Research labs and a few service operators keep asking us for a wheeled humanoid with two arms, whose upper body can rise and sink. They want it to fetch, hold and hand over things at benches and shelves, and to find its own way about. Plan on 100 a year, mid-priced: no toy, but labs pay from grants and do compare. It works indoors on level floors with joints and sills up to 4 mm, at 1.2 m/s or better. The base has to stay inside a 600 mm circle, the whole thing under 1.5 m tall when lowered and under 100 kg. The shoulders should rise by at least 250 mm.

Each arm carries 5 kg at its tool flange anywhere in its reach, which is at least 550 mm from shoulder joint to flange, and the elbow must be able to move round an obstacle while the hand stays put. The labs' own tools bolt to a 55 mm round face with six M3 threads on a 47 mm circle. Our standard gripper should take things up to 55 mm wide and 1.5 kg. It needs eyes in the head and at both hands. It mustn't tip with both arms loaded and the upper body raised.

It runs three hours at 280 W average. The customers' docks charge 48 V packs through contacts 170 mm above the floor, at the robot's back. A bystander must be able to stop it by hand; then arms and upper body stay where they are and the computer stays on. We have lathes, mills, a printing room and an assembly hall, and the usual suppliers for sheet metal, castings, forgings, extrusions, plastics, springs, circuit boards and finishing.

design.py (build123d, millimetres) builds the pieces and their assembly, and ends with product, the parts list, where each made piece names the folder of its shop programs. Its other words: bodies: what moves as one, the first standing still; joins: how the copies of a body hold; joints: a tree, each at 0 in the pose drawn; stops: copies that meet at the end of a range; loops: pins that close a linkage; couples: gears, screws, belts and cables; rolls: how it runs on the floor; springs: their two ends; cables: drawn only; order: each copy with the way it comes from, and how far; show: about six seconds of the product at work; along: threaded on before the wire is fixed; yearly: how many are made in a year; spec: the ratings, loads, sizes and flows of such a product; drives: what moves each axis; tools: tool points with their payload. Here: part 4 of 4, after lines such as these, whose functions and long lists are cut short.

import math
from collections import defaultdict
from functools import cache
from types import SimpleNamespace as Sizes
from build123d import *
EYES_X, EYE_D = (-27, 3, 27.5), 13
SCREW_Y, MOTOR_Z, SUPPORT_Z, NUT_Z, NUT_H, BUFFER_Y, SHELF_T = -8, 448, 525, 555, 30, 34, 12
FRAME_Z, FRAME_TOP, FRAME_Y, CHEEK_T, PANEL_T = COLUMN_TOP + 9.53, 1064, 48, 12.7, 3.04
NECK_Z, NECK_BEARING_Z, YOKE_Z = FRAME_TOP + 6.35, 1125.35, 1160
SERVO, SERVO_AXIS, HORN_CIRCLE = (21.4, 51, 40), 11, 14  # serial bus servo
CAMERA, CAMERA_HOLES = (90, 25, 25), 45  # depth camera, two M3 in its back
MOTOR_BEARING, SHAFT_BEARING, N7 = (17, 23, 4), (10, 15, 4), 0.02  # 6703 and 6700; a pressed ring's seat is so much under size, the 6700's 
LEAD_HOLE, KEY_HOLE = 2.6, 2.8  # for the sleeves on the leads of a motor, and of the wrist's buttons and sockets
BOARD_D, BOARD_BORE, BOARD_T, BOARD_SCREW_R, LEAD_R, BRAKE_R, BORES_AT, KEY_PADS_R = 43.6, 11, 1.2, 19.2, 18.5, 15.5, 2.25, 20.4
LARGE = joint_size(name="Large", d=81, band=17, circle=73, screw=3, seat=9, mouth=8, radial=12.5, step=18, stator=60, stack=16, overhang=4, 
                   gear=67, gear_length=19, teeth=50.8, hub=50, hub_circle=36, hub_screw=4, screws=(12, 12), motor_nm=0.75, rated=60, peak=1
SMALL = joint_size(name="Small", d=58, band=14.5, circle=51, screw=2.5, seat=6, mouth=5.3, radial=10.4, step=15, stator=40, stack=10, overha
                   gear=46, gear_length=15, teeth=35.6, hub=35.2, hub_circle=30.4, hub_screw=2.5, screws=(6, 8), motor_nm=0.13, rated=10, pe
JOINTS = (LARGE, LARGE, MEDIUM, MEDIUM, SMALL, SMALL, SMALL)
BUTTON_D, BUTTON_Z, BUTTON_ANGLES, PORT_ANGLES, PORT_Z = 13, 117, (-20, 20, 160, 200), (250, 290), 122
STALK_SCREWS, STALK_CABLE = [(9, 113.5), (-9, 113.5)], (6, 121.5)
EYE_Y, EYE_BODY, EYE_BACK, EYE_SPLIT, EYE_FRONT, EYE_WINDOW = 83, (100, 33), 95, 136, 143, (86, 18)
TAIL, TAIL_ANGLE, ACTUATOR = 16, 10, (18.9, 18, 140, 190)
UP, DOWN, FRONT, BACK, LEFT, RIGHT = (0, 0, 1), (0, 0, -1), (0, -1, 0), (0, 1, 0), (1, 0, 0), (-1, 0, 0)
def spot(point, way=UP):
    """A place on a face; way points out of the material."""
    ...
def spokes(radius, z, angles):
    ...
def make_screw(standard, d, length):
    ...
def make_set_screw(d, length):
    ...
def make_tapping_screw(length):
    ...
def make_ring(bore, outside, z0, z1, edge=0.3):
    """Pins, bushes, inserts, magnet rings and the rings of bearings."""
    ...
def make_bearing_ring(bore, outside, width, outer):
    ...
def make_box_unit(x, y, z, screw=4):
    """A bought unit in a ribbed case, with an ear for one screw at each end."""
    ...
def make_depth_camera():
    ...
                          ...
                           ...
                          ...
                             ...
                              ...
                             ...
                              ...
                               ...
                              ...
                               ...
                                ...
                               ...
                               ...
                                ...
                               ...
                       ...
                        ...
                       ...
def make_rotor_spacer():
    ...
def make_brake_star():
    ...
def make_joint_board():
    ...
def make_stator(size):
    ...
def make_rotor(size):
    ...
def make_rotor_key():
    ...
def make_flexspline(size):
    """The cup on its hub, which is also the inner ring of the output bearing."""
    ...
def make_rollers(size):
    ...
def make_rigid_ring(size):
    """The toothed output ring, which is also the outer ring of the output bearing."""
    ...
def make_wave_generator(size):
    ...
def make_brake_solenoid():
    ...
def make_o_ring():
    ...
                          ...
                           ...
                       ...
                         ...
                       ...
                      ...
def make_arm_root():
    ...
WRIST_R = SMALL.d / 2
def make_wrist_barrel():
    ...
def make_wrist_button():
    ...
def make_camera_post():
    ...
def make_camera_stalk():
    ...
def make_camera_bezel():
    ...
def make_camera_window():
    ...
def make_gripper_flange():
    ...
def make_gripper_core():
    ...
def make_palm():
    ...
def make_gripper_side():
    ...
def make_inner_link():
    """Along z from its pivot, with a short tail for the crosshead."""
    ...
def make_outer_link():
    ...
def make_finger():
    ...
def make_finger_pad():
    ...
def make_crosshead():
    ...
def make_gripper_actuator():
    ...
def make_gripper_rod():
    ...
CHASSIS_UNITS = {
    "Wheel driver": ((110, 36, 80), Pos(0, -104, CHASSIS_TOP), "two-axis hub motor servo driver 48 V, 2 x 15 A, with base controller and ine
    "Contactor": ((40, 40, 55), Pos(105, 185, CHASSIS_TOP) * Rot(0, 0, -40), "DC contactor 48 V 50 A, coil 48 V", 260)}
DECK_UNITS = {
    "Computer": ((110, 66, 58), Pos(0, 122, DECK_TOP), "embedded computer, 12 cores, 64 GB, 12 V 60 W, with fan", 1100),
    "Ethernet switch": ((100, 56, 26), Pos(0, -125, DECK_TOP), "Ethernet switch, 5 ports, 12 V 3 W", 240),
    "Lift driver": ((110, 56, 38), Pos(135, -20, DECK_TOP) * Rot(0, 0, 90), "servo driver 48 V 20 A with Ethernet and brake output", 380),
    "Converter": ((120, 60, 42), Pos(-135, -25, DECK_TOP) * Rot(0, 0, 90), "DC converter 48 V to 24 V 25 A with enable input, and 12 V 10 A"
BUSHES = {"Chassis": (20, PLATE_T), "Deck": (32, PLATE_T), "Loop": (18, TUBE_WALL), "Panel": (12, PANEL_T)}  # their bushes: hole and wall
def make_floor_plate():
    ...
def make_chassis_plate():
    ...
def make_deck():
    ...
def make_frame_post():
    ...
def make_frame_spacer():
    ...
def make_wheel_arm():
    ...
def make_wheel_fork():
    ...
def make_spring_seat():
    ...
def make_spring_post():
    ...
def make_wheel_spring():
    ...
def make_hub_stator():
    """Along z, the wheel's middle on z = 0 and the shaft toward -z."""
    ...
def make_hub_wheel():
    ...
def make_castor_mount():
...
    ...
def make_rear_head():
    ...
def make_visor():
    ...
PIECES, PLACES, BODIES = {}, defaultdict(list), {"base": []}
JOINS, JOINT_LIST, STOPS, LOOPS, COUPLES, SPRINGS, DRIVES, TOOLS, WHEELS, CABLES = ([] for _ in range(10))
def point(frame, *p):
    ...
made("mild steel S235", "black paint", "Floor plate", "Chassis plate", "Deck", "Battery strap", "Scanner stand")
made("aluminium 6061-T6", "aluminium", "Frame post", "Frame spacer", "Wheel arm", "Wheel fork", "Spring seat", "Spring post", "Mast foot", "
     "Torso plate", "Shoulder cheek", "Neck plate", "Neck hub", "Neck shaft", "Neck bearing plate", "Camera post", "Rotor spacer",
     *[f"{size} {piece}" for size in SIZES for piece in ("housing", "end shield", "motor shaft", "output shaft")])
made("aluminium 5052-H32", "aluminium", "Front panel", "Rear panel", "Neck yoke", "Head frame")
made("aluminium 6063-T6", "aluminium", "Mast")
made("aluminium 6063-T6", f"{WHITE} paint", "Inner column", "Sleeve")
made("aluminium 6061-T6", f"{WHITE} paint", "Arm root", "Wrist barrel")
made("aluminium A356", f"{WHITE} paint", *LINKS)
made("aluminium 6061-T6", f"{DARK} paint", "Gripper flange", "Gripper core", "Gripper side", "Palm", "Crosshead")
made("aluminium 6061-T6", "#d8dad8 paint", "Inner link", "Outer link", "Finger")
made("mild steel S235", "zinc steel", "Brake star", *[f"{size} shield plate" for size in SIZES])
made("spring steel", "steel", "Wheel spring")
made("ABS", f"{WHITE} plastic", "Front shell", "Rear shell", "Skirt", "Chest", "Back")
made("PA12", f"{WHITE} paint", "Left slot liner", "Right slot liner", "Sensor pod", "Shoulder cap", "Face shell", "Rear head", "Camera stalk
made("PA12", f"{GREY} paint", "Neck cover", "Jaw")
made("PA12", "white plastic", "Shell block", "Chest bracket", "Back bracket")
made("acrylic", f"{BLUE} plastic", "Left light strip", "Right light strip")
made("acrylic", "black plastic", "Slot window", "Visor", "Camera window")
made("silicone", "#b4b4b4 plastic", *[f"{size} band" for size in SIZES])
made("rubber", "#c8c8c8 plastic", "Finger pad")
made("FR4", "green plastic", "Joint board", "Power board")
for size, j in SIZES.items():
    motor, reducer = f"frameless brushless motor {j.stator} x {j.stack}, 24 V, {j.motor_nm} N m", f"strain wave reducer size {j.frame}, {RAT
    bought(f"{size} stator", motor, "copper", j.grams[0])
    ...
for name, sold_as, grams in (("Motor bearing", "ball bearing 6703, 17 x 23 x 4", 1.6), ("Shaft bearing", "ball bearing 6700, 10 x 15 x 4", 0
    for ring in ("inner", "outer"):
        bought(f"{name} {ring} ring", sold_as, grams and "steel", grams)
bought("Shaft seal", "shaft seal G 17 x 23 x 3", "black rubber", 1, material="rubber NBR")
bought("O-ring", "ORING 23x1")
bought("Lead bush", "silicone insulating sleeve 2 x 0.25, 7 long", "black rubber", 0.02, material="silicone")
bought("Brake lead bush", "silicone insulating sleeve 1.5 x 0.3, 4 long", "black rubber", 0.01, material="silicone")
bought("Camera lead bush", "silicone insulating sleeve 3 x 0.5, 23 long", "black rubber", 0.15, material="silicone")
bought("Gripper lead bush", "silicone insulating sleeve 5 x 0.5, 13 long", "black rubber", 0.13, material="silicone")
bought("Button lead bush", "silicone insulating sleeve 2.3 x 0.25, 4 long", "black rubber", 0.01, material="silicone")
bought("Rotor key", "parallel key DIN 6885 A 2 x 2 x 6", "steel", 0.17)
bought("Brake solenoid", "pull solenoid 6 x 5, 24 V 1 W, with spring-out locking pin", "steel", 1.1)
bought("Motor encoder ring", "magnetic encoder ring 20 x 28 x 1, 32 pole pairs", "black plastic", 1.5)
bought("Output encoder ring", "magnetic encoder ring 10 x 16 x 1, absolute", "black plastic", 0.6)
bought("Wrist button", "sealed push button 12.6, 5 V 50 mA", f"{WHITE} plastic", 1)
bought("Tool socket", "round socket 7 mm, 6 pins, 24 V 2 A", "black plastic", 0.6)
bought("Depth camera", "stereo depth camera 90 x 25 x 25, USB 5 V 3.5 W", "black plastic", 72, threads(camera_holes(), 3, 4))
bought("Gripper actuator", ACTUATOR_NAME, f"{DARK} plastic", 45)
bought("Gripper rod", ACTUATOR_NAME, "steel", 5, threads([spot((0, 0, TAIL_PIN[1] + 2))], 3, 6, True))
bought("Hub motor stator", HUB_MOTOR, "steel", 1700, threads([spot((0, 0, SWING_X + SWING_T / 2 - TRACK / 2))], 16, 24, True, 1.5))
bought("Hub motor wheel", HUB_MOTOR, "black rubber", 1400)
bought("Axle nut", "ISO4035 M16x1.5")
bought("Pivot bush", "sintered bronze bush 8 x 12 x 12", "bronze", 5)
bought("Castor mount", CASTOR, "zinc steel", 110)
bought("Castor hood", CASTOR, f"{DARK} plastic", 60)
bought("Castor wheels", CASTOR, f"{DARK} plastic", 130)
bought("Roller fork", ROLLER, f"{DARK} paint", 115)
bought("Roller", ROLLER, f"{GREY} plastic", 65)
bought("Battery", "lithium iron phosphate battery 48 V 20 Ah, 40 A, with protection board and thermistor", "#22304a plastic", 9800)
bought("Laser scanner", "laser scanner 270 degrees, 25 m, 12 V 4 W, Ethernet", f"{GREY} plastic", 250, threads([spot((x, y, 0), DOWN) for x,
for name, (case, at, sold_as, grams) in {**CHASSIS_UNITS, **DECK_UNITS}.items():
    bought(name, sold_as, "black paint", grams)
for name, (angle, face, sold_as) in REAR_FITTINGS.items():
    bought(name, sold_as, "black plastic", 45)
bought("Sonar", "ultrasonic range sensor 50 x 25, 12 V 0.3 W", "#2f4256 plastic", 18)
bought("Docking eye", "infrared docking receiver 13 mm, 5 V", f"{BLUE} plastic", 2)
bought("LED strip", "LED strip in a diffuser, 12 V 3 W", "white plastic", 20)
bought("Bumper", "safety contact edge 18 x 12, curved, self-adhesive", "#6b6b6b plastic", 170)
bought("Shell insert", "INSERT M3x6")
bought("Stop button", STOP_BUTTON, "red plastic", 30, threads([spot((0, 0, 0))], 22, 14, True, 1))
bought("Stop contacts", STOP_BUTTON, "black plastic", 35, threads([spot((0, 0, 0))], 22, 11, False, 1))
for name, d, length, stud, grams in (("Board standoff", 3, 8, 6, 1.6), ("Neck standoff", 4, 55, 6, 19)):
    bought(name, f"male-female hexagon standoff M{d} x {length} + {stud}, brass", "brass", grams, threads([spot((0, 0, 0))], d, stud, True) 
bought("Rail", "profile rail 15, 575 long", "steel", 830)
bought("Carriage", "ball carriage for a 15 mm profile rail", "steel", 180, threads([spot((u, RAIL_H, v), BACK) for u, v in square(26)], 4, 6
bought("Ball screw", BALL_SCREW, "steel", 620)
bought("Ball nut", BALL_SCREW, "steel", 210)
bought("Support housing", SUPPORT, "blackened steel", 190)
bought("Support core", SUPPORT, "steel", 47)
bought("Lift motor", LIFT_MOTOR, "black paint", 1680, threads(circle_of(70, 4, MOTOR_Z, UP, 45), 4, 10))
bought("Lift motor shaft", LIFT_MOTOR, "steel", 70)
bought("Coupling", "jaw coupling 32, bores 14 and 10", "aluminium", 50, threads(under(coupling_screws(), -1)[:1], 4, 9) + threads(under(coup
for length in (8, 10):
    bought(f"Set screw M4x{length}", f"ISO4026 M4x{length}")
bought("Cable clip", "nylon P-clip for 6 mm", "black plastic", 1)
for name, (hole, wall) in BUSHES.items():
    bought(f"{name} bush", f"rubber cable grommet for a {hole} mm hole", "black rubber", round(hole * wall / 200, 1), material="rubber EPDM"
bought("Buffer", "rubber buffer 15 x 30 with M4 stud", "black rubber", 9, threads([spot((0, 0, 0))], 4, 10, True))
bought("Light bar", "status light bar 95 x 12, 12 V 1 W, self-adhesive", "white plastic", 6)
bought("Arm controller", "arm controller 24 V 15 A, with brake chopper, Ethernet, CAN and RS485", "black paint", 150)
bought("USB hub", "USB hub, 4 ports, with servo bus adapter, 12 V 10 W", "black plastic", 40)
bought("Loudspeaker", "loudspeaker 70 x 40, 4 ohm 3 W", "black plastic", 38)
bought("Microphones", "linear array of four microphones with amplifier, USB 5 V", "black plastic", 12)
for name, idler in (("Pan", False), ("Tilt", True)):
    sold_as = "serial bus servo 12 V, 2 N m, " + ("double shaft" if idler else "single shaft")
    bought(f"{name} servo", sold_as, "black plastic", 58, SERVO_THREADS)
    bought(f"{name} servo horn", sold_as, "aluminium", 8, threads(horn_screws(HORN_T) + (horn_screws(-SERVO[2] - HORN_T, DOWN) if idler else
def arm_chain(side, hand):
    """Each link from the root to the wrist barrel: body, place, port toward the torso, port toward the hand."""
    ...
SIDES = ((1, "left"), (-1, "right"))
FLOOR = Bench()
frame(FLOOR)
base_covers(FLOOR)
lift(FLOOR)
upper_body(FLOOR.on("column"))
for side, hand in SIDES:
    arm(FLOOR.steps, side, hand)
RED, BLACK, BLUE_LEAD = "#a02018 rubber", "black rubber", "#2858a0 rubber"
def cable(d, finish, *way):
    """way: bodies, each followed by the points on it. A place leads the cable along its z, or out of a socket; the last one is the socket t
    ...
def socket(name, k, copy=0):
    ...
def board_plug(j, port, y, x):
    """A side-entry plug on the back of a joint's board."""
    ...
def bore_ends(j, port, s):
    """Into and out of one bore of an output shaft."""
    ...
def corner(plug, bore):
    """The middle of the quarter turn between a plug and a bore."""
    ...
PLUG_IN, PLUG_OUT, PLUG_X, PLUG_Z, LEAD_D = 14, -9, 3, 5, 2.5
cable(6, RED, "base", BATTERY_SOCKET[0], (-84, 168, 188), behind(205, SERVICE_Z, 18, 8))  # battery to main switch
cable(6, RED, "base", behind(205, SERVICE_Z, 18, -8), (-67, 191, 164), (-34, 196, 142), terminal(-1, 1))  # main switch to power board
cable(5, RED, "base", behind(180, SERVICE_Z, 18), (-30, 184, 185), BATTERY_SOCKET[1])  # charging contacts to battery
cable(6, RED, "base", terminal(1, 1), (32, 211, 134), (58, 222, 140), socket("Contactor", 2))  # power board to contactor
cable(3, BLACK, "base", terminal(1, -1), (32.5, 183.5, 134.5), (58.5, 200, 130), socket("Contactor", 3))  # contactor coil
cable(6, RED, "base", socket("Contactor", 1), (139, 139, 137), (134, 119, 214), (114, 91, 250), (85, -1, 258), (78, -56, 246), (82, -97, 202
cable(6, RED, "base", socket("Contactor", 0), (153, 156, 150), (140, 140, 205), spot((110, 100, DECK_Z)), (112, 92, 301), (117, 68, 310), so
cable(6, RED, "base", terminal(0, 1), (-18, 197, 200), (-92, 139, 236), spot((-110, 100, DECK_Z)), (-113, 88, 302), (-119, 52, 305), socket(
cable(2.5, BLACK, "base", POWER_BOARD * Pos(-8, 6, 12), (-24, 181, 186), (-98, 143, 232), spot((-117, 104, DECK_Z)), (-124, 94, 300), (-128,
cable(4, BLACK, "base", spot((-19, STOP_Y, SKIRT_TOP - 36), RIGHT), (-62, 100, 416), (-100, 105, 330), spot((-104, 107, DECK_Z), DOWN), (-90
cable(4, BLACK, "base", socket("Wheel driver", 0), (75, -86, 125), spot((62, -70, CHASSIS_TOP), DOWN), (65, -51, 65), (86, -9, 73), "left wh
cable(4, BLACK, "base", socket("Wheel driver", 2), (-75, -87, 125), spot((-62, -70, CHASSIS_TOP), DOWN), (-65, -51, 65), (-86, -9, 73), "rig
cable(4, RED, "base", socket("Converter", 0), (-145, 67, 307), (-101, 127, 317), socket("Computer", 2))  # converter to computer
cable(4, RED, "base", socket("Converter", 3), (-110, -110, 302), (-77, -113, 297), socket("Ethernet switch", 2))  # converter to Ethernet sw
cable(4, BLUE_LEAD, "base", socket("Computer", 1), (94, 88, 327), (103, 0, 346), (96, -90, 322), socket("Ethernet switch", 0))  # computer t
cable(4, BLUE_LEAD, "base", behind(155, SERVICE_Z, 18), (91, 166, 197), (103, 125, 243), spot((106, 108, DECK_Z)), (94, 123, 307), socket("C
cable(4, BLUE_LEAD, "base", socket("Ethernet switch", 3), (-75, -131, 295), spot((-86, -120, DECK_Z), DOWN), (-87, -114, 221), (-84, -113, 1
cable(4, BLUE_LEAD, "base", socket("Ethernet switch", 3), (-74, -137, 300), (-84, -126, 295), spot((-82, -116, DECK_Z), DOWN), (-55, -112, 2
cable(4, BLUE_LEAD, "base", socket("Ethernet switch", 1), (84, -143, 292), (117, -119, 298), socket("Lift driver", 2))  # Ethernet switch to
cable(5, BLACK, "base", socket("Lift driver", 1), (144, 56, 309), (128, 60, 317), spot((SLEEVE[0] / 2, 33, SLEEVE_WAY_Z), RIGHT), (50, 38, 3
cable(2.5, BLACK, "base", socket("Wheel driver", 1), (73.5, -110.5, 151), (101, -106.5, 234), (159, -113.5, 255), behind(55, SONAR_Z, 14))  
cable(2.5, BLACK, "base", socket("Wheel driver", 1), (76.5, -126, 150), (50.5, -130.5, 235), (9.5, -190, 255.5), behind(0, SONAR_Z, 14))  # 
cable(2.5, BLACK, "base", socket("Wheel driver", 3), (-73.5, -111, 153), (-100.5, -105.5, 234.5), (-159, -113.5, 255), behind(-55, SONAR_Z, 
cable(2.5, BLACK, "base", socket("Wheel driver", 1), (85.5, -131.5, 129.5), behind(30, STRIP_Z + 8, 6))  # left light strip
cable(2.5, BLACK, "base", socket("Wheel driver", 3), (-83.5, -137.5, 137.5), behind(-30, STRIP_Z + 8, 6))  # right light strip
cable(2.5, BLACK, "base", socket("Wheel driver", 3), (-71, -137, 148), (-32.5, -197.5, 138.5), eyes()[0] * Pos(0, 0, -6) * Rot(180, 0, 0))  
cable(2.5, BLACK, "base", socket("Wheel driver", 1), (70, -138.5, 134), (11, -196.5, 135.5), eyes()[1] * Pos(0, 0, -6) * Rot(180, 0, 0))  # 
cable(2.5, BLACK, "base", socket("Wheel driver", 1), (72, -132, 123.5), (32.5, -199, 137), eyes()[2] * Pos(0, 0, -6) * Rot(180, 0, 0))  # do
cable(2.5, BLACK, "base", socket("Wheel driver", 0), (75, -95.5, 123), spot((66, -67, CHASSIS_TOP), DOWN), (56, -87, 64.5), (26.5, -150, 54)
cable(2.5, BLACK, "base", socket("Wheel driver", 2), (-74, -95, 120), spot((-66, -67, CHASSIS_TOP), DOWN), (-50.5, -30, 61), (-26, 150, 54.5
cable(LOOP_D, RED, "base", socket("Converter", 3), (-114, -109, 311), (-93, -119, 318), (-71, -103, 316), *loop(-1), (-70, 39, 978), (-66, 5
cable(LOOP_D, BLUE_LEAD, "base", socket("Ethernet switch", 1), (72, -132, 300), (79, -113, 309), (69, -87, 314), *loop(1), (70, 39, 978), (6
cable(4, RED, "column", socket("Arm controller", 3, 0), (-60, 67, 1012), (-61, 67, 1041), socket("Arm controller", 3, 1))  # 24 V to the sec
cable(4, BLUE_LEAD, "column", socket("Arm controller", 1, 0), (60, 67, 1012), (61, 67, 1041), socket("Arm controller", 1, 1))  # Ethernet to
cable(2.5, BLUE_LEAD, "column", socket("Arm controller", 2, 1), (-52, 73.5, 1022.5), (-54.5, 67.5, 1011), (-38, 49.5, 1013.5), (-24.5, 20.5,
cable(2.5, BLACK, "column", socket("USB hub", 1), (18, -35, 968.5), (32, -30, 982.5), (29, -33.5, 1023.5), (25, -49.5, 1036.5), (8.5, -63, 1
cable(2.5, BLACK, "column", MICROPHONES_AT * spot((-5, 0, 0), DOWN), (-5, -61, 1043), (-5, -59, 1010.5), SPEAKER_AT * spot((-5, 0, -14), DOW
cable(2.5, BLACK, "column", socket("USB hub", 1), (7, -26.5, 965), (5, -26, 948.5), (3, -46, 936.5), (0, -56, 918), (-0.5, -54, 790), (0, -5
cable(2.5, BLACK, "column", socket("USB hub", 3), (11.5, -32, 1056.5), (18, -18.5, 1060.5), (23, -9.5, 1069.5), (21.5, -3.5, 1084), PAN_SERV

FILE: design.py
cable(2.5, BLACK, "column", PAN_SERVO * spot((-SERVO[0] / 2, -2, -20), RIGHT), (-22.5, -3.5, 1096.5), (-25, -10, 1128), "neck", (-14.5, -20.5, 1169.5), "head", (-5.5, -27, 1203.5), TILT_SERVO * spot((-SERVO[0] / 2, 26, -20), RIGHT))  # tilt servo
cable(3, BLUE_LEAD, "column", socket("USB hub", 2), (-11, -32, 1057.5), (-18.5, -15, 1062.5), (-21.5, -9, 1071), (-20, -18, 1128), "neck", (-12.5, -23, 1171), "head", (-14, -46.5, 1205), (-19.5, -71, 1226), HEAD_CAMERA * spot((-20, -CAMERA[1] / 2, 10), FRONT))  # head camera
LINK_WAYS = {
    "Shoulder link": [(2.5, 6, 85.5), (3, 25, 55), (3, 36, 31)],
    "Upper arm link": [(2.5, 44.5, 7.5), (3, 38.5, 46.5), (3, 31, 79), (3, 24.5, 90.5)],
    "Elbow link": [(2.5, 5, 90), (3, 22, 58), (3, 33, 30.5)],
    "Forearm link": [(2, 39, 6), (3, 34, 40.5), (3, 27, 66.5), (3, 22, 78.5)],
    "Wrist link": [(2.5, 6.5, 59.5), (2.5, 22, 41.5), (2.5, 31, 27)],
    "Hand link": [(2.5, 38, 7.5), (3, 34, 31.5), (3.5, 18, 44), (2.5, 4.5, 51.5)],
}
ROOT_WAYS = {1: [(73.5, 76.5, 1028), (49, 71.5, 1006), (40, 17.5, 1018), (66, -12, 1019), (98.5, -28, 1019)],
             -1: [(-67, 74, 1001), (-57.5, 71.5, 1028), (-40.5, 17.5, 1018), (-66, -12, 1018.5), (-98.5, -28, 1019)]}


def arm_cables(side, hand):
    """24 V and the CAN and camera pairs run from board to board, each through its own bore of the output shafts."""
    chain = arm_chain(side, hand)
    palm, way = chain[-1], ROOT_WAYS[side]
    for s, colour in ((1, RED), (-1, BLUE_LEAD)):
        shifted = [Vector(p) + (0, 0, 1.3 * s) for p in way]
        cable(LEAD_D, colour, "column", socket("Arm controller", 0 if side > 0 else 3, int(side > 0)), *shifted[:2], spot((side * 37, FRAME_Y, 1018 + 1.3 * s), FRONT), *shifted[2:],
              board_plug(LARGE, chain[0].far, PLUG_IN, side * s * PLUG_X))
        for j, beyond, inner, link in zip(JOINTS, JOINTS[1:], chain, chain[1:]):
            plug, bore = board_plug(j, inner.far, PLUG_OUT, s * PLUG_X), bore_ends(j, link.near, s)
            end = [board_plug(beyond, link.far, PLUG_IN, s * PLUG_X)]
            if link is chain[-2]:
                last, (near, far) = board_plug(beyond, palm.near, PLUG_OUT, s * PLUG_X), bore_ends(beyond, link.far, s)
                end = [far * Rot(180, 0, 0), near * Rot(180, 0, 0), palm.body, corner(last, near), last]
            cable(LEAD_D, colour, inner.body, plug, corner(plug, bore[0]), link.body, *bore, *[point(link.at, s * x, y, z) for x, y, z in LINK_WAYS[link.name]], *end)
    for j, body, port in zip(JOINTS, [link.body for link in [*chain[:-2], palm]], [link.far for link in chain[:-2]] + [palm.near]):
        for d, y, start in ((2, -LEAD_R, j.stack_back - j.overhang), (1.5, LEAD_R, j.shield - 4)):  # the leads of motor and brake, soldered to the board
            cable(d, BLACK, body, port * spot((0, y, start), DOWN), port * spot((0, y, j.board)))
    cable(LEAD_D, BLACK, palm.body, board_plug(SMALL, palm.near, PLUG_OUT, 0), point(palm.at, *(0, 1, 125)), palm.at * spot((0, 0, ACTUATOR[2]), DOWN))  # gripper
    x, z = STALK_CABLE
    cable(LEAD_D, BLUE_LEAD, palm.body, palm.at * spot((x, PLUG_IN, z), BACK), palm.at * spot((x, EYE_Y - CAMERA[1] / 2, z), FRONT))  # wrist camera
    for at in spokes(WRIST_R, BUTTON_Z, BUTTON_ANGLES):  # each button's two leads, soldered to the last board
        for s, colour in ((1, RED), (-1, BLACK)):
            cable(0.8, colour, palm.body, palm.at * at * spot((s * 0.45, 0, -2.5), DOWN), palm.at * at * Pos(s * 0.6, -0.6, KEY_PADS_R - WRIST_R))
    for at in spokes(WRIST_R, PORT_Z, PORT_ANGLES):  # tool sockets
        cable(2, BLACK, palm.body, palm.at * at * spot((0, 0, -5), DOWN), palm.at * at * Pos(0, 0, -13))


for side, hand in SIDES:
    arm_cables(side, hand)

if __name__ == "__main__":
    assembly = Compound(children=[
        PLACES["Chassis plate"][0] * make_chassis_plate(),  # Chassis plate-1
        *[at * make_cable_bush(*BUSHES["Chassis"]) for at in PLACES["Chassis bush"]],  # Chassis bush
        *[at * make_castor_mount() for at in PLACES["Castor mount"]],  # Castor mount
        *[at * make_castor_hood() for at in PLACES["Castor hood"]],  # Castor hood
        *[at * make_castor_wheels() for at in PLACES["Castor wheels"]],  # Castor wheels
        *[at * make_screw("ISO7380", 5, 10) for at in PLACES["Button screw M5x10"]],  # Button screw M5x10
        PLACES["Roller fork"][0] * make_roller_fork(),  # Roller fork-1
        PLACES["Roller"][0] * make_roller(),  # Roller-1
        *[at * make_wheel_arm() for at in PLACES["Wheel arm"]],  # Wheel arm
        *[at * make_ring(8.04, 12.02, 0, 12) for at in PLACES["Pivot bush"]],  # Pivot bush
        *[at * make_hub_stator() for at in PLACES["Hub motor stator"]],  # Hub motor stator
        *[at * make_hub_wheel() for at in PLACES["Hub motor wheel"]],  # Hub motor wheel
        *[at * make_nut(16, 24, 8) for at in PLACES["Axle nut"]],  # Axle nut
        *[at * make_spring_seat() for at in PLACES["Spring seat"]],  # Spring seat
        *[at * make_screw("ISO4762", 6, 20) for at in PLACES["Cap screw M6x20"]],  # Cap screw M6x20
        *[at * make_wheel_fork() for at in PLACES["Wheel fork"]],  # Wheel fork
        *[at * make_ring(0, 8, 0, 30, 0.8) for at in PLACES["Hardened pin 8x30"]],  # Hardened pin 8x30
        *[at * make_screw("ISO4762", 6, 16) for at in PLACES["Cap screw M6x16"]],  # Cap screw M6x16
        *[at * make_wheel_spring() for at in PLACES["Wheel spring"]],  # Wheel spring
        PLACES["Battery"][0] * make_battery(),  # Battery-1
        PLACES["Battery strap"][0] * make_battery_strap(),  # Battery strap-1
        *[at * make_screw("ISO4762", 5, 8) for at in PLACES["Cap screw M5x8"]],  # Cap screw M5x8
        PLACES["Scanner stand"][0] * make_scanner_stand(),  # Scanner stand-1
        PLACES["Laser scanner"][0] * make_scanner(),  # Laser scanner-1
        *[at * make_screw("ISO4762", 3, 6) for at in PLACES["Cap screw M3x6"]],  # Cap screw M3x6
        *[at * make_screw("ISO4762", 4, 8) for at in PLACES["Cap screw M4x8"]],  # Cap screw M4x8
        PLACES["Wheel driver"][0] * make_box_unit(*CHASSIS_UNITS["Wheel driver"][0]),  # Wheel driver-1
        PLACES["Contactor"][0] * make_box_unit(*CHASSIS_UNITS["Contactor"][0]),  # Contactor-1
        *[at * make_standoff(3, 5.5, 8, 6) for at in PLACES["Board standoff"]],  # Board standoff
        PLACES["Power board"][0] * make_power_board(),  # Power board-1
        *[at * make_frame_post() for at in PLACES["Frame post"]],  # Frame post
        *[at * make_frame_spacer() for at in PLACES["Frame spacer"]],  # Frame spacer
        PLACES["Floor plate"][0] * make_floor_plate(),  # Floor plate-1
        *[at * make_screw("ISO10642", 8, 80) for at in PLACES["Countersunk screw M8x80"]],  # Countersunk screw M8x80
        *[at * make_spring_post() for at in PLACES["Spring post"]],  # Spring post
        PLACES["Deck"][0] * make_deck(),  # Deck-1
        *[at * make_cable_bush(*BUSHES["Deck"]) for at in PLACES["Deck bush"]],  # Deck bush
        *[at * make_screw("ISO10642", 6, 20) for at in PLACES["Countersunk screw M6x20"]],  # Countersunk screw M6x20
        PLACES["Front shell"][0] * make_front_shell(),  # Front shell-1
        *[at * make_shell_block() for at in PLACES["Shell block"]],  # Shell block
        *[at * make_ring(3, 4, -6, 0, 0) for at in PLACES["Shell insert"]],  # Shell insert
        *[at * make_sonar() for at in PLACES["Sonar"]],  # Sonar
        *[at * make_led_strip() for at in PLACES["LED strip"]],  # LED strip
        PLACES["Left light strip"][0] * make_left_light_strip(),  # Left light strip-1
        PLACES["Left slot liner"][0] * make_left_slot_liner(),  # Left slot liner-1
        PLACES["Right light strip"][0] * make_right_light_strip(),  # Right light strip-1
        PLACES["Right slot liner"][0] * make_right_slot_liner(),  # Right slot liner-1
        PLACES["Slot window"][0] * make_slot_window(),  # Slot window-1
        PLACES["Sensor pod"][0] * make_sensor_pod(),  # Sensor pod-1
        *[at * make_ring(0, EYE_D, -6, 0, 1) for at in PLACES["Docking eye"]],  # Docking eye
        *[at * make_screw("ISO10642", 3, 12) for at in PLACES["Countersunk screw M3x12"]],  # Countersunk screw M3x12
        *[at * make_bumper() for at in PLACES["Bumper"]],  # Bumper
        *[at * make_ring(0, 3, 0, 24, 0.3) for at in PLACES["Pin 3x24"]],  # Pin 3x24
        PLACES["Rear shell"][0] * make_rear_shell(),  # Rear shell-1
        PLACES["Main switch"][0] * make_rear_fitting(*REAR_FITTINGS["Main switch"][1]),  # Main switch-1
        PLACES["Service panel"][0] * make_rear_fitting(*REAR_FITTINGS["Service panel"][1]),  # Service panel-1
        PLACES["Charging contacts"][0] * make_rear_fitting(*REAR_FITTINGS["Charging contacts"][1]),  # Charging contacts-1
        PLACES["Mast foot"][0] * make_mast_foot(),  # Mast foot-1
        PLACES["Mast"][0] * make_mast(),  # Mast-1
        *[at * make_screw("ISO4762", 8, 25) for at in PLACES["Cap screw M8x25"]],  # Cap screw M8x25
        *[at * make_rail() for at in PLACES["Rail"]],  # Rail
        *[at * make_screw("ISO4762", 4, 16) for at in PLACES["Cap screw M4x16"]],  # Cap screw M4x16
        PLACES["Motor shelf"][0] * make_motor_shelf(),  # Motor shelf-1
        PLACES["Lift motor"][0] * make_lift_motor(),  # Lift motor-1
        PLACES["Lift motor shaft"][0] * make_ring(0, 14, MOTOR_Z - 26, MOTOR_Z + 33),  # Lift motor shaft-1
        *[at * make_screw("ISO4762", 4, 20) for at in PLACES["Cap screw M4x20"]],  # Cap screw M4x20
        PLACES["Coupling"][0] * make_coupling(),  # Coupling-1
        PLACES["Set screw M4x8"][0] * make_set_screw(4, 8),  # Set screw M4x8-1
        *[at * make_screw("ISO4762", 6, 12) for at in PLACES["Cap screw M6x12"]],  # Cap screw M6x12
        PLACES["Bearing shelf"][0] * make_bearing_shelf(),  # Bearing shelf-1
        PLACES["Support housing"][0] * make_support_housing(),  # Support housing-1
        PLACES["Support core"][0] * make_support_core(),  # Support core-1
        *[at * make_buffer() for at in PLACES["Buffer"]],  # Buffer
        *[at * make_ring(0, 6, 0, 35, 0.6) for at in PLACES["Pin 6x35"]],  # Pin 6x35
        PLACES["Ball screw"][0] * make_ball_screw(),  # Ball screw-1
        PLACES["Ball nut"][0] * make_ball_nut(),  # Ball nut-1
        PLACES["Nut bracket"][0] * make_nut_bracket(),  # Nut bracket-1
        *[at * make_screw("ISO4762", 5, 20) for at in PLACES["Cap screw M5x20"]],  # Cap screw M5x20
        PLACES["Set screw M4x10"][0] * make_set_screw(4, 10),  # Set screw M4x10-1
        *[at * make_carriage() for at in PLACES["Carriage"]],  # Carriage
        PLACES["Mast cap"][0] * make_mast_cap(),  # Mast cap-1
        PLACES["Screw bearing inner ring"][0] * make_bearing_ring(10, 26, 8, False),  # Screw bearing inner ring-1
        PLACES["Screw bearing outer ring"][0] * make_bearing_ring(10, 26, 8, True),  # Screw bearing outer ring-1
        *[at * make_cable_clip() for at in PLACES["Cable clip"]],  # Cable clip
        *[at * make_screw("ISO4762", 4, 6) for at in PLACES["Cap screw M4x6"]],  # Cap screw M4x6
        PLACES["Inner column"][0] * make_inner_column(),  # Inner column-1
        *[at * make_screw("ISO4762", 4, 10) for at in PLACES["Cap screw M4x10"]],  # Cap screw M4x10
        *[at * make_screw("ISO4762", 5, 16) for at in PLACES["Cap screw M5x16"]],  # Cap screw M5x16
        PLACES["Sleeve"][0] * make_sleeve(),  # Sleeve-1
        *[at * make_cable_bush(*BUSHES["Loop"]) for at in PLACES["Loop bush"]],  # Loop bush
        *[at * make_screw("ISO7380", 4, 10) for at in PLACES["Button screw M4x10"]],  # Button screw M4x10
        PLACES["Light bar"][0] * make_light_bar(),  # Light bar-1
        PLACES["Computer"][0] * make_box_unit(*DECK_UNITS["Computer"][0]),  # Computer-1
        PLACES["Ethernet switch"][0] * make_box_unit(*DECK_UNITS["Ethernet switch"][0]),  # Ethernet switch-1
        PLACES["Lift driver"][0] * make_box_unit(*DECK_UNITS["Lift driver"][0]),  # Lift driver-1
        PLACES["Converter"][0] * make_box_unit(*DECK_UNITS["Converter"][0]),  # Converter-1
        PLACES["Skirt"][0] * make_skirt(),  # Skirt-1
        PLACES["Stop button"][0] * make_stop_button(),  # Stop button-1
        PLACES["Stop contacts"][0] * make_stop_contacts(),  # Stop contacts-1
        *[at * make_screw("ISO10642", 3, 16) for at in PLACES["Countersunk screw M3x16"]],  # Countersunk screw M3x16
        PLACES["Torso plate"][0] * make_torso_plate(),  # Torso plate-1
        *[at * make_shoulder_cheek() for at in PLACES["Shoulder cheek"]],  # Shoulder cheek
        *[at * make_arm_root() for at in PLACES["Arm root"]],  # Arm root
        *[at * make_screw("ISO4762", 6, 25) for at in PLACES["Cap screw M6x25"]],  # Cap screw M6x25
        *[at * make_screw("ISO10642", 6, 25) for at in PLACES["Countersunk screw M6x25"]],  # Countersunk screw M6x25
        PLACES["Neck plate"][0] * make_neck_plate(),  # Neck plate-1
        PLACES["Pan servo"][0] * make_servo_case(),  # Pan servo-1
        PLACES["Pan servo horn"][0] * make_servo_output(False),  # Pan servo horn-1
        *[at * make_screw("ISO4762", 2.5, 10) for at in PLACES["Cap screw M2.5x10"]],  # Cap screw M2.5x10
        PLACES["Neck hub"][0] * make_neck_hub(),  # Neck hub-1
        *[at * make_screw("ISO4762", 2, 5) for at in PLACES["Cap screw M2x5"]],  # Cap screw M2x5
        *[at * make_standoff(4, 7, NECK_BEARING_Z - NECK_Z, 6) for at in PLACES["Neck standoff"]],  # Neck standoff
        PLACES["Neck bearing plate"][0] * make_neck_bearing_plate(),  # Neck bearing plate-1
        PLACES["Neck bearing inner ring"][0] * make_bearing_ring(15, 24, 5, False),  # Neck bearing inner ring-1
        PLACES["Neck bearing outer ring"][0] * make_bearing_ring(15, 24, 5, True),  # Neck bearing outer ring-1
        *[at * make_screw("ISO4762", 4, 12) for at in PLACES["Cap screw M4x12"]],  # Cap screw M4x12
        PLACES["Neck shaft"][0] * make_neck_shaft(),  # Neck shaft-1
        PLACES["Pin 2.5x14"][0] * make_ring(0, 2.5, 0, 14, 0.25),  # Pin 2.5x14-1
        PLACES["Neck cover"][0] * make_neck_cover(),  # Neck cover-1
        *[at * make_tapping_screw(13) for at in PLACES["Tapping screw 2.9x13"]],  # Tapping screw 2.9x13
        PLACES["Neck yoke"][0] * make_neck_yoke(),  # Neck yoke-1
        *[at * make_screw("ISO4762", 3, 8) for at in PLACES["Cap screw M3x8"]],  # Cap screw M3x8
        PLACES["Tilt servo"][0] * make_servo_case(),  # Tilt servo-1
        PLACES["Tilt servo horn"][0] * make_servo_output(True),  # Tilt servo horn-1
        PLACES["Head frame"][0] * make_head_frame(),  # Head frame-1
        *[at * make_screw("ISO4762", 2.5, 8) for at in PLACES["Cap screw M2.5x8"]],  # Cap screw M2.5x8
        *[at * make_depth_camera() for at in PLACES["Depth camera"]],  # Depth camera
        PLACES["Face shell"][0] * make_face_shell(),  # Face shell-1
        PLACES["Visor"][0] * make_visor(),  # Visor-1
        PLACES["Jaw"][0] * make_jaw(),  # Jaw-1
        *[at * make_tapping_screw(9.5) for at in PLACES["Tapping screw 2.9x9.5"]],  # Tapping screw 2.9x9.5
        PLACES["Rear head"][0] * make_rear_head(),  # Rear head-1
        *[at * make_shoulder_cap() for at in PLACES["Shoulder cap"]],  # Shoulder cap
        *[at * make_screw("ISO7380", 3, 8) for at in PLACES["Button screw M3x8"]],  # Button screw M3x8
        PLACES["Front panel"][0] * make_front_panel(),  # Front panel-1
        *[at * make_cable_bush(*BUSHES["Panel"]) for at in PLACES["Panel bush"]],  # Panel bush
        PLACES["USB hub"][0] * make_box_unit(*HUB, 3),  # USB hub-1
        *[at * make_screw("ISO4762", 3, 5) for at in PLACES["Cap screw M3x5"]],  # Cap screw M3x5
        PLACES["Chest bracket"][0] * make_chest_bracket(),  # Chest bracket-1
        PLACES["Loudspeaker"][0] * make_loudspeaker(),  # Loudspeaker-1
        PLACES["Microphones"][0] * make_microphones(),  # Microphones-1
        PLACES["Chest"][0] * make_chest(),  # Chest-1
        PLACES["Rear panel"][0] * make_rear_panel(),  # Rear panel-1
        *[at * make_box_unit(*CONTROLLER, 3) for at in PLACES["Arm controller"]],  # Arm controller
        PLACES["Back bracket"][0] * make_back_bracket(),  # Back bracket-1
        PLACES["Back"][0] * make_back(),  # Back-1
        *[at * make_large_housing() for at in PLACES["Large housing"]],  # Large housing
        *[at * make_bearing_ring(*MOTOR_BEARING, False) for at in PLACES["Motor bearing inner ring"]],  # Motor bearing inner ring
        *[at * make_bearing_ring(*MOTOR_BEARING, True) for at in PLACES["Motor bearing outer ring"]],  # Motor bearing outer ring
        *[at * make_ring(MOTOR_BEARING[0], MOTOR_BEARING[1], 0, 3) for at in PLACES["Shaft seal"]],  # Shaft seal
        *[at * make_o_ring() for at in PLACES["O-ring"]],  # O-ring
        *[at * make_flexspline("Large") for at in PLACES["Large flexspline"]],  # Large flexspline
        *[at * make_rollers("Large") for at in PLACES["Large crossed rollers"]],  # Large crossed rollers
        *[at * make_rigid_ring("Large") for at in PLACES["Large rigid ring"]],  # Large rigid ring
        *[at * make_wave_generator("Large") for at in PLACES["Large wave generator"]],  # Large wave generator
        *[at * make_stator("Large") for at in PLACES["Large stator"]],  # Large stator
        *[at * make_large_motor_shaft() for at in PLACES["Large motor shaft"]],  # Large motor shaft
        *[at * make_rotor_key() for at in PLACES["Rotor key"]],  # Rotor key
        *[at * make_rotor("Large") for at in PLACES["Large rotor"]],  # Large rotor
        *[at * make_rotor_spacer() for at in PLACES["Rotor spacer"]],  # Rotor spacer
        *[at * make_large_end_shield() for at in PLACES["Large end shield"]],  # Large end shield
        *[at * make_brake_solenoid() for at in PLACES["Brake solenoid"]],  # Brake solenoid
        *[at * make_large_shield_plate() for at in PLACES["Large shield plate"]],  # Large shield plate
        *[at * make_ring(2.05, LEAD_HOLE - 0.05, -6, 1, 0) for at in PLACES["Lead bush"]],  # Lead bush
        *[at * make_ring(1.55, 2.15, -4, 0, 0) for at in PLACES["Brake lead bush"]],  # Brake lead bush
        *[at * make_brake_star() for at in PLACES["Brake star"]],  # Brake star
        *[at * make_ring(20, 28, 0, 1, 0) for at in PLACES["Motor encoder ring"]],  # Motor encoder ring
        *[at * make_bearing_ring(*SHAFT_BEARING, False) for at in PLACES["Shaft bearing inner ring"]],  # Shaft bearing inner ring
        *[at * make_bearing_ring(*SHAFT_BEARING, True) for at in PLACES["Shaft bearing outer ring"]],  # Shaft bearing outer ring
        *[at * make_large_output_shaft() for at in PLACES["Large output shaft"]],  # Large output shaft
        *[at * make_screw("ISO4762", 2, 6) for at in PLACES["Cap screw M2x6"]],  # Cap screw M2x6
        *[at * make_ring(10.04, 16, 0, 1, 0) for at in PLACES["Output encoder ring"]],  # Output encoder ring
        *[at * make_joint_board() for at in PLACES["Joint board"]],  # Joint board
        *[at * make_shoulder_link() for at in PLACES["Shoulder link"]],  # Shoulder link
        *[at * make_screw("ISO10642", 3, 10) for at in PLACES["Countersunk screw M3x10"]],  # Countersunk screw M3x10
        *[at * make_large_band() for at in PLACES["Large band"]],  # Large band
        *[at * make_upper_arm_link() for at in PLACES["Upper arm link"]],  # Upper arm link
        *[at * make_medium_housing() for at in PLACES["Medium housing"]],  # Medium housing
        *[at * make_flexspline("Medium") for at in PLACES["Medium flexspline"]],  # Medium flexspline
        *[at * make_rollers("Medium") for at in PLACES["Medium crossed rollers"]],  # Medium crossed rollers
        *[at * make_rigid_ring("Medium") for at in PLACES["Medium rigid ring"]],  # Medium rigid ring
        *[at * make_wave_generator("Medium") for at in PLACES["Medium wave generator"]],  # Medium wave generator
        *[at * make_screw("ISO4762", 3, 10) for at in PLACES["Cap screw M3x10"]],  # Cap screw M3x10
        *[at * make_stator("Medium") for at in PLACES["Medium stator"]],  # Medium stator
        *[at * make_medium_motor_shaft() for at in PLACES["Medium motor shaft"]],  # Medium motor shaft
        *[at * make_rotor("Medium") for at in PLACES["Medium rotor"]],  # Medium rotor
        *[at * make_medium_end_shield() for at in PLACES["Medium end shield"]],  # Medium end shield
        *[at * make_medium_shield_plate() for at in PLACES["Medium shield plate"]],  # Medium shield plate
        *[at * make_medium_output_shaft() for at in PLACES["Medium output shaft"]],  # Medium output shaft
        *[at * make_elbow_link() for at in PLACES["Elbow link"]],  # Elbow link
        *[at * make_medium_band() for at in PLACES["Medium band"]],  # Medium band
        *[at * make_forearm_link() for at in PLACES["Forearm link"]],  # Forearm link
        *[at * make_small_housing() for at in PLACES["Small housing"]],  # Small housing
        *[at * make_flexspline("Small") for at in PLACES["Small flexspline"]],  # Small flexspline
        *[at * make_rollers("Small") for at in PLACES["Small crossed rollers"]],  # Small crossed rollers
        *[at * make_rigid_ring("Small") for at in PLACES["Small rigid ring"]],  # Small rigid ring
        *[at * make_wave_generator("Small") for at in PLACES["Small wave generator"]],  # Small wave generator
        *[at * make_screw("ISO4762", 2.5, 6) for at in PLACES["Cap screw M2.5x6"]],  # Cap screw M2.5x6
        *[at * make_stator("Small") for at in PLACES["Small stator"]],  # Small stator
        *[at * make_small_motor_shaft() for at in PLACES["Small motor shaft"]],  # Small motor shaft
        *[at * make_rotor("Small") for at in PLACES["Small rotor"]],  # Small rotor
        *[at * make_small_end_shield() for at in PLACES["Small end shield"]],  # Small end shield
        *[at * make_small_shield_plate() for at in PLACES["Small shield plate"]],  # Small shield plate
        *[at * make_small_output_shaft() for at in PLACES["Small output shaft"]],  # Small output shaft
        *[at * make_wrist_link() for at in PLACES["Wrist link"]],  # Wrist link
        *[at * make_screw("ISO10642", 2.5, 8) for at in PLACES["Countersunk screw M2.5x8"]],  # Countersunk screw M2.5x8
        *[at * make_small_band() for at in PLACES["Small band"]],  # Small band
        *[at * make_hand_link() for at in PLACES["Hand link"]],  # Hand link
        *[at * make_wrist_barrel() for at in PLACES["Wrist barrel"]],  # Wrist barrel
        *[at * make_ring(2.3, KEY_HOLE - 0.05, -4, 0, 0) for at in PLACES["Button lead bush"]],  # Button lead bush
        *[at * make_wrist_button() for at in PLACES["Wrist button"]],  # Wrist button
        *[at * make_ring(2, 6.94, -5, -0.4) for at in PLACES["Tool socket"]],  # Tool socket
        *[at * make_camera_post() for at in PLACES["Camera post"]],  # Camera post
        *[at * make_ring(3, 3.95, -23, 0, 0) for at in PLACES["Camera lead bush"]],  # Camera lead bush
        *[at * make_screw("ISO4762", 3, 20) for at in PLACES["Cap screw M3x20"]],  # Cap screw M3x20
        *[at * make_camera_stalk() for at in PLACES["Camera stalk"]],  # Camera stalk
        *[at * make_camera_bezel() for at in PLACES["Camera bezel"]],  # Camera bezel
        *[at * make_camera_window() for at in PLACES["Camera window"]],  # Camera window
        *[at * make_gripper_core() for at in PLACES["Gripper core"]],  # Gripper core
        *[at * make_gripper_flange() for at in PLACES["Gripper flange"]],  # Gripper flange
        *[at * make_ring(5, 5.95, 0, 13, 0) for at in PLACES["Gripper lead bush"]],  # Gripper lead bush
        *[at * make_gripper_actuator() for at in PLACES["Gripper actuator"]],  # Gripper actuator

        *[at * make_gripper_rod() for at in PLACES["Gripper rod"]],  # Gripper rod
        *[at * make_crosshead() for at in PLACES["Crosshead"]],  # Crosshead
        *[at * make_gripper_side() for at in PLACES["Gripper side"]],  # Gripper side
        *[at * make_palm() for at in PLACES["Palm"]],  # Palm
        *[at * make_screw("ISO4762", 2, 8) for at in PLACES["Cap screw M2x8"]],  # Cap screw M2x8
        *[at * make_finger() for at in PLACES["Finger"]],  # Finger
        *[at * make_finger_pad() for at in PLACES["Finger pad"]],  # Finger pad
        *[at * make_inner_link() for at in PLACES["Inner link"]],  # Inner link
        *[at * make_ring(0, 2.5, 0, 18, 0.25) for at in PLACES["Hardened pin 2.5x18"]],  # Hardened pin 2.5x18
        *[at * make_outer_link() for at in PLACES["Outer link"]],  # Outer link
        *[at * make_ring(0, 2.5, 0, 24, 0.25) for at in PLACES["Hardened pin 2.5x24"]],  # Hardened pin 2.5x24
    ])


def both_arms(*turns, grip=0):
    return {name: value for side, hand in SIDES for name, value in [*[(f"{hand} A{k + 1}", -side * turn) for k, turn in enumerate(turns)], (f"{hand} grip", grip)]}


REACHING, LIFTING = (30, -12, 22, 12, 20, -30, 90), (48, -20, 12, 28, -15, -12, 45)

product = {
    "name": "Wheeled dual-arm humanoid on a lifting column",
    "yearly": 100,
    "pieces": PIECES,
    "bodies": BODIES,
    "joins": JOINS,
    "joints": JOINT_LIST,
    "stops": STOPS,
    "loops": LOOPS,
    "couples": COUPLES,
    "springs": SPRINGS,
    "rolls": {"along": list(FRONT), "wheels": WHEELS},
    "drives": DRIVES,
    "tools": TOOLS,
    # 48 V, 20 A (40 A peak): battery, main switch, fuse on the power board. The charging contacts go to the battery's protection board, which keeps them dead until the dock is found.
    # 48 V behind the contactor: wheel driver (two hub motors of 4 A with their encoders) and lift driver (servo of 11 A with brake and encoder).
    # 24 V, 25 A: converter, rolling loop on the right of the mast, both arm controllers. From there 24 V and CAN pass from joint board to joint board;
    #   each board drives its motor (20 A peak in the large joints) and brake solenoid, and reads its two encoder rings. The A7 board feeds the gripper; the camera's pair runs with CAN.
    # 12 V, 10 A: converter to computer and Ethernet switch, and beside Ethernet to the scanner, the base controller in the wheel driver (sonars, docking eyes,
    #   bumpers, light strips) and, by the left loop, the USB hub (head servos, head camera, microphones with loudspeaker, light bar).
    # Stop: the button's contacts carry the contactor's coil and the enable of the 24 V rail. The drives fall dead and the brakes close; the computer stays on.
    "cables": CABLES,
    "order": FLOOR.steps,
    "show": [
        {"move": {"roll": 400, "head pan": 20}, "seconds": 1.2},
        {"move": {"lift": 190, "head pan": 0, "head tilt": 20, **both_arms(*REACHING)}, "seconds": 1.6},
        {"move": both_arms(*REACHING, grip=12), "seconds": 0.7},
        {"move": {"lift": 290, "head pan": -18, "head tilt": 0, **both_arms(*LIFTING, grip=12)}, "seconds": 1.3},
        {"move": {"roll": 100, "lift": 160, "head pan": 0, **both_arms(10, -5, 0, 10, 0, 0, 0, grip=12)}, "seconds": 1.3},
    ],
    "spec": {"grams": 88000, "size": [None, None, 1338], "volts": 48, "watts": 280, "run_hours": 3},
}
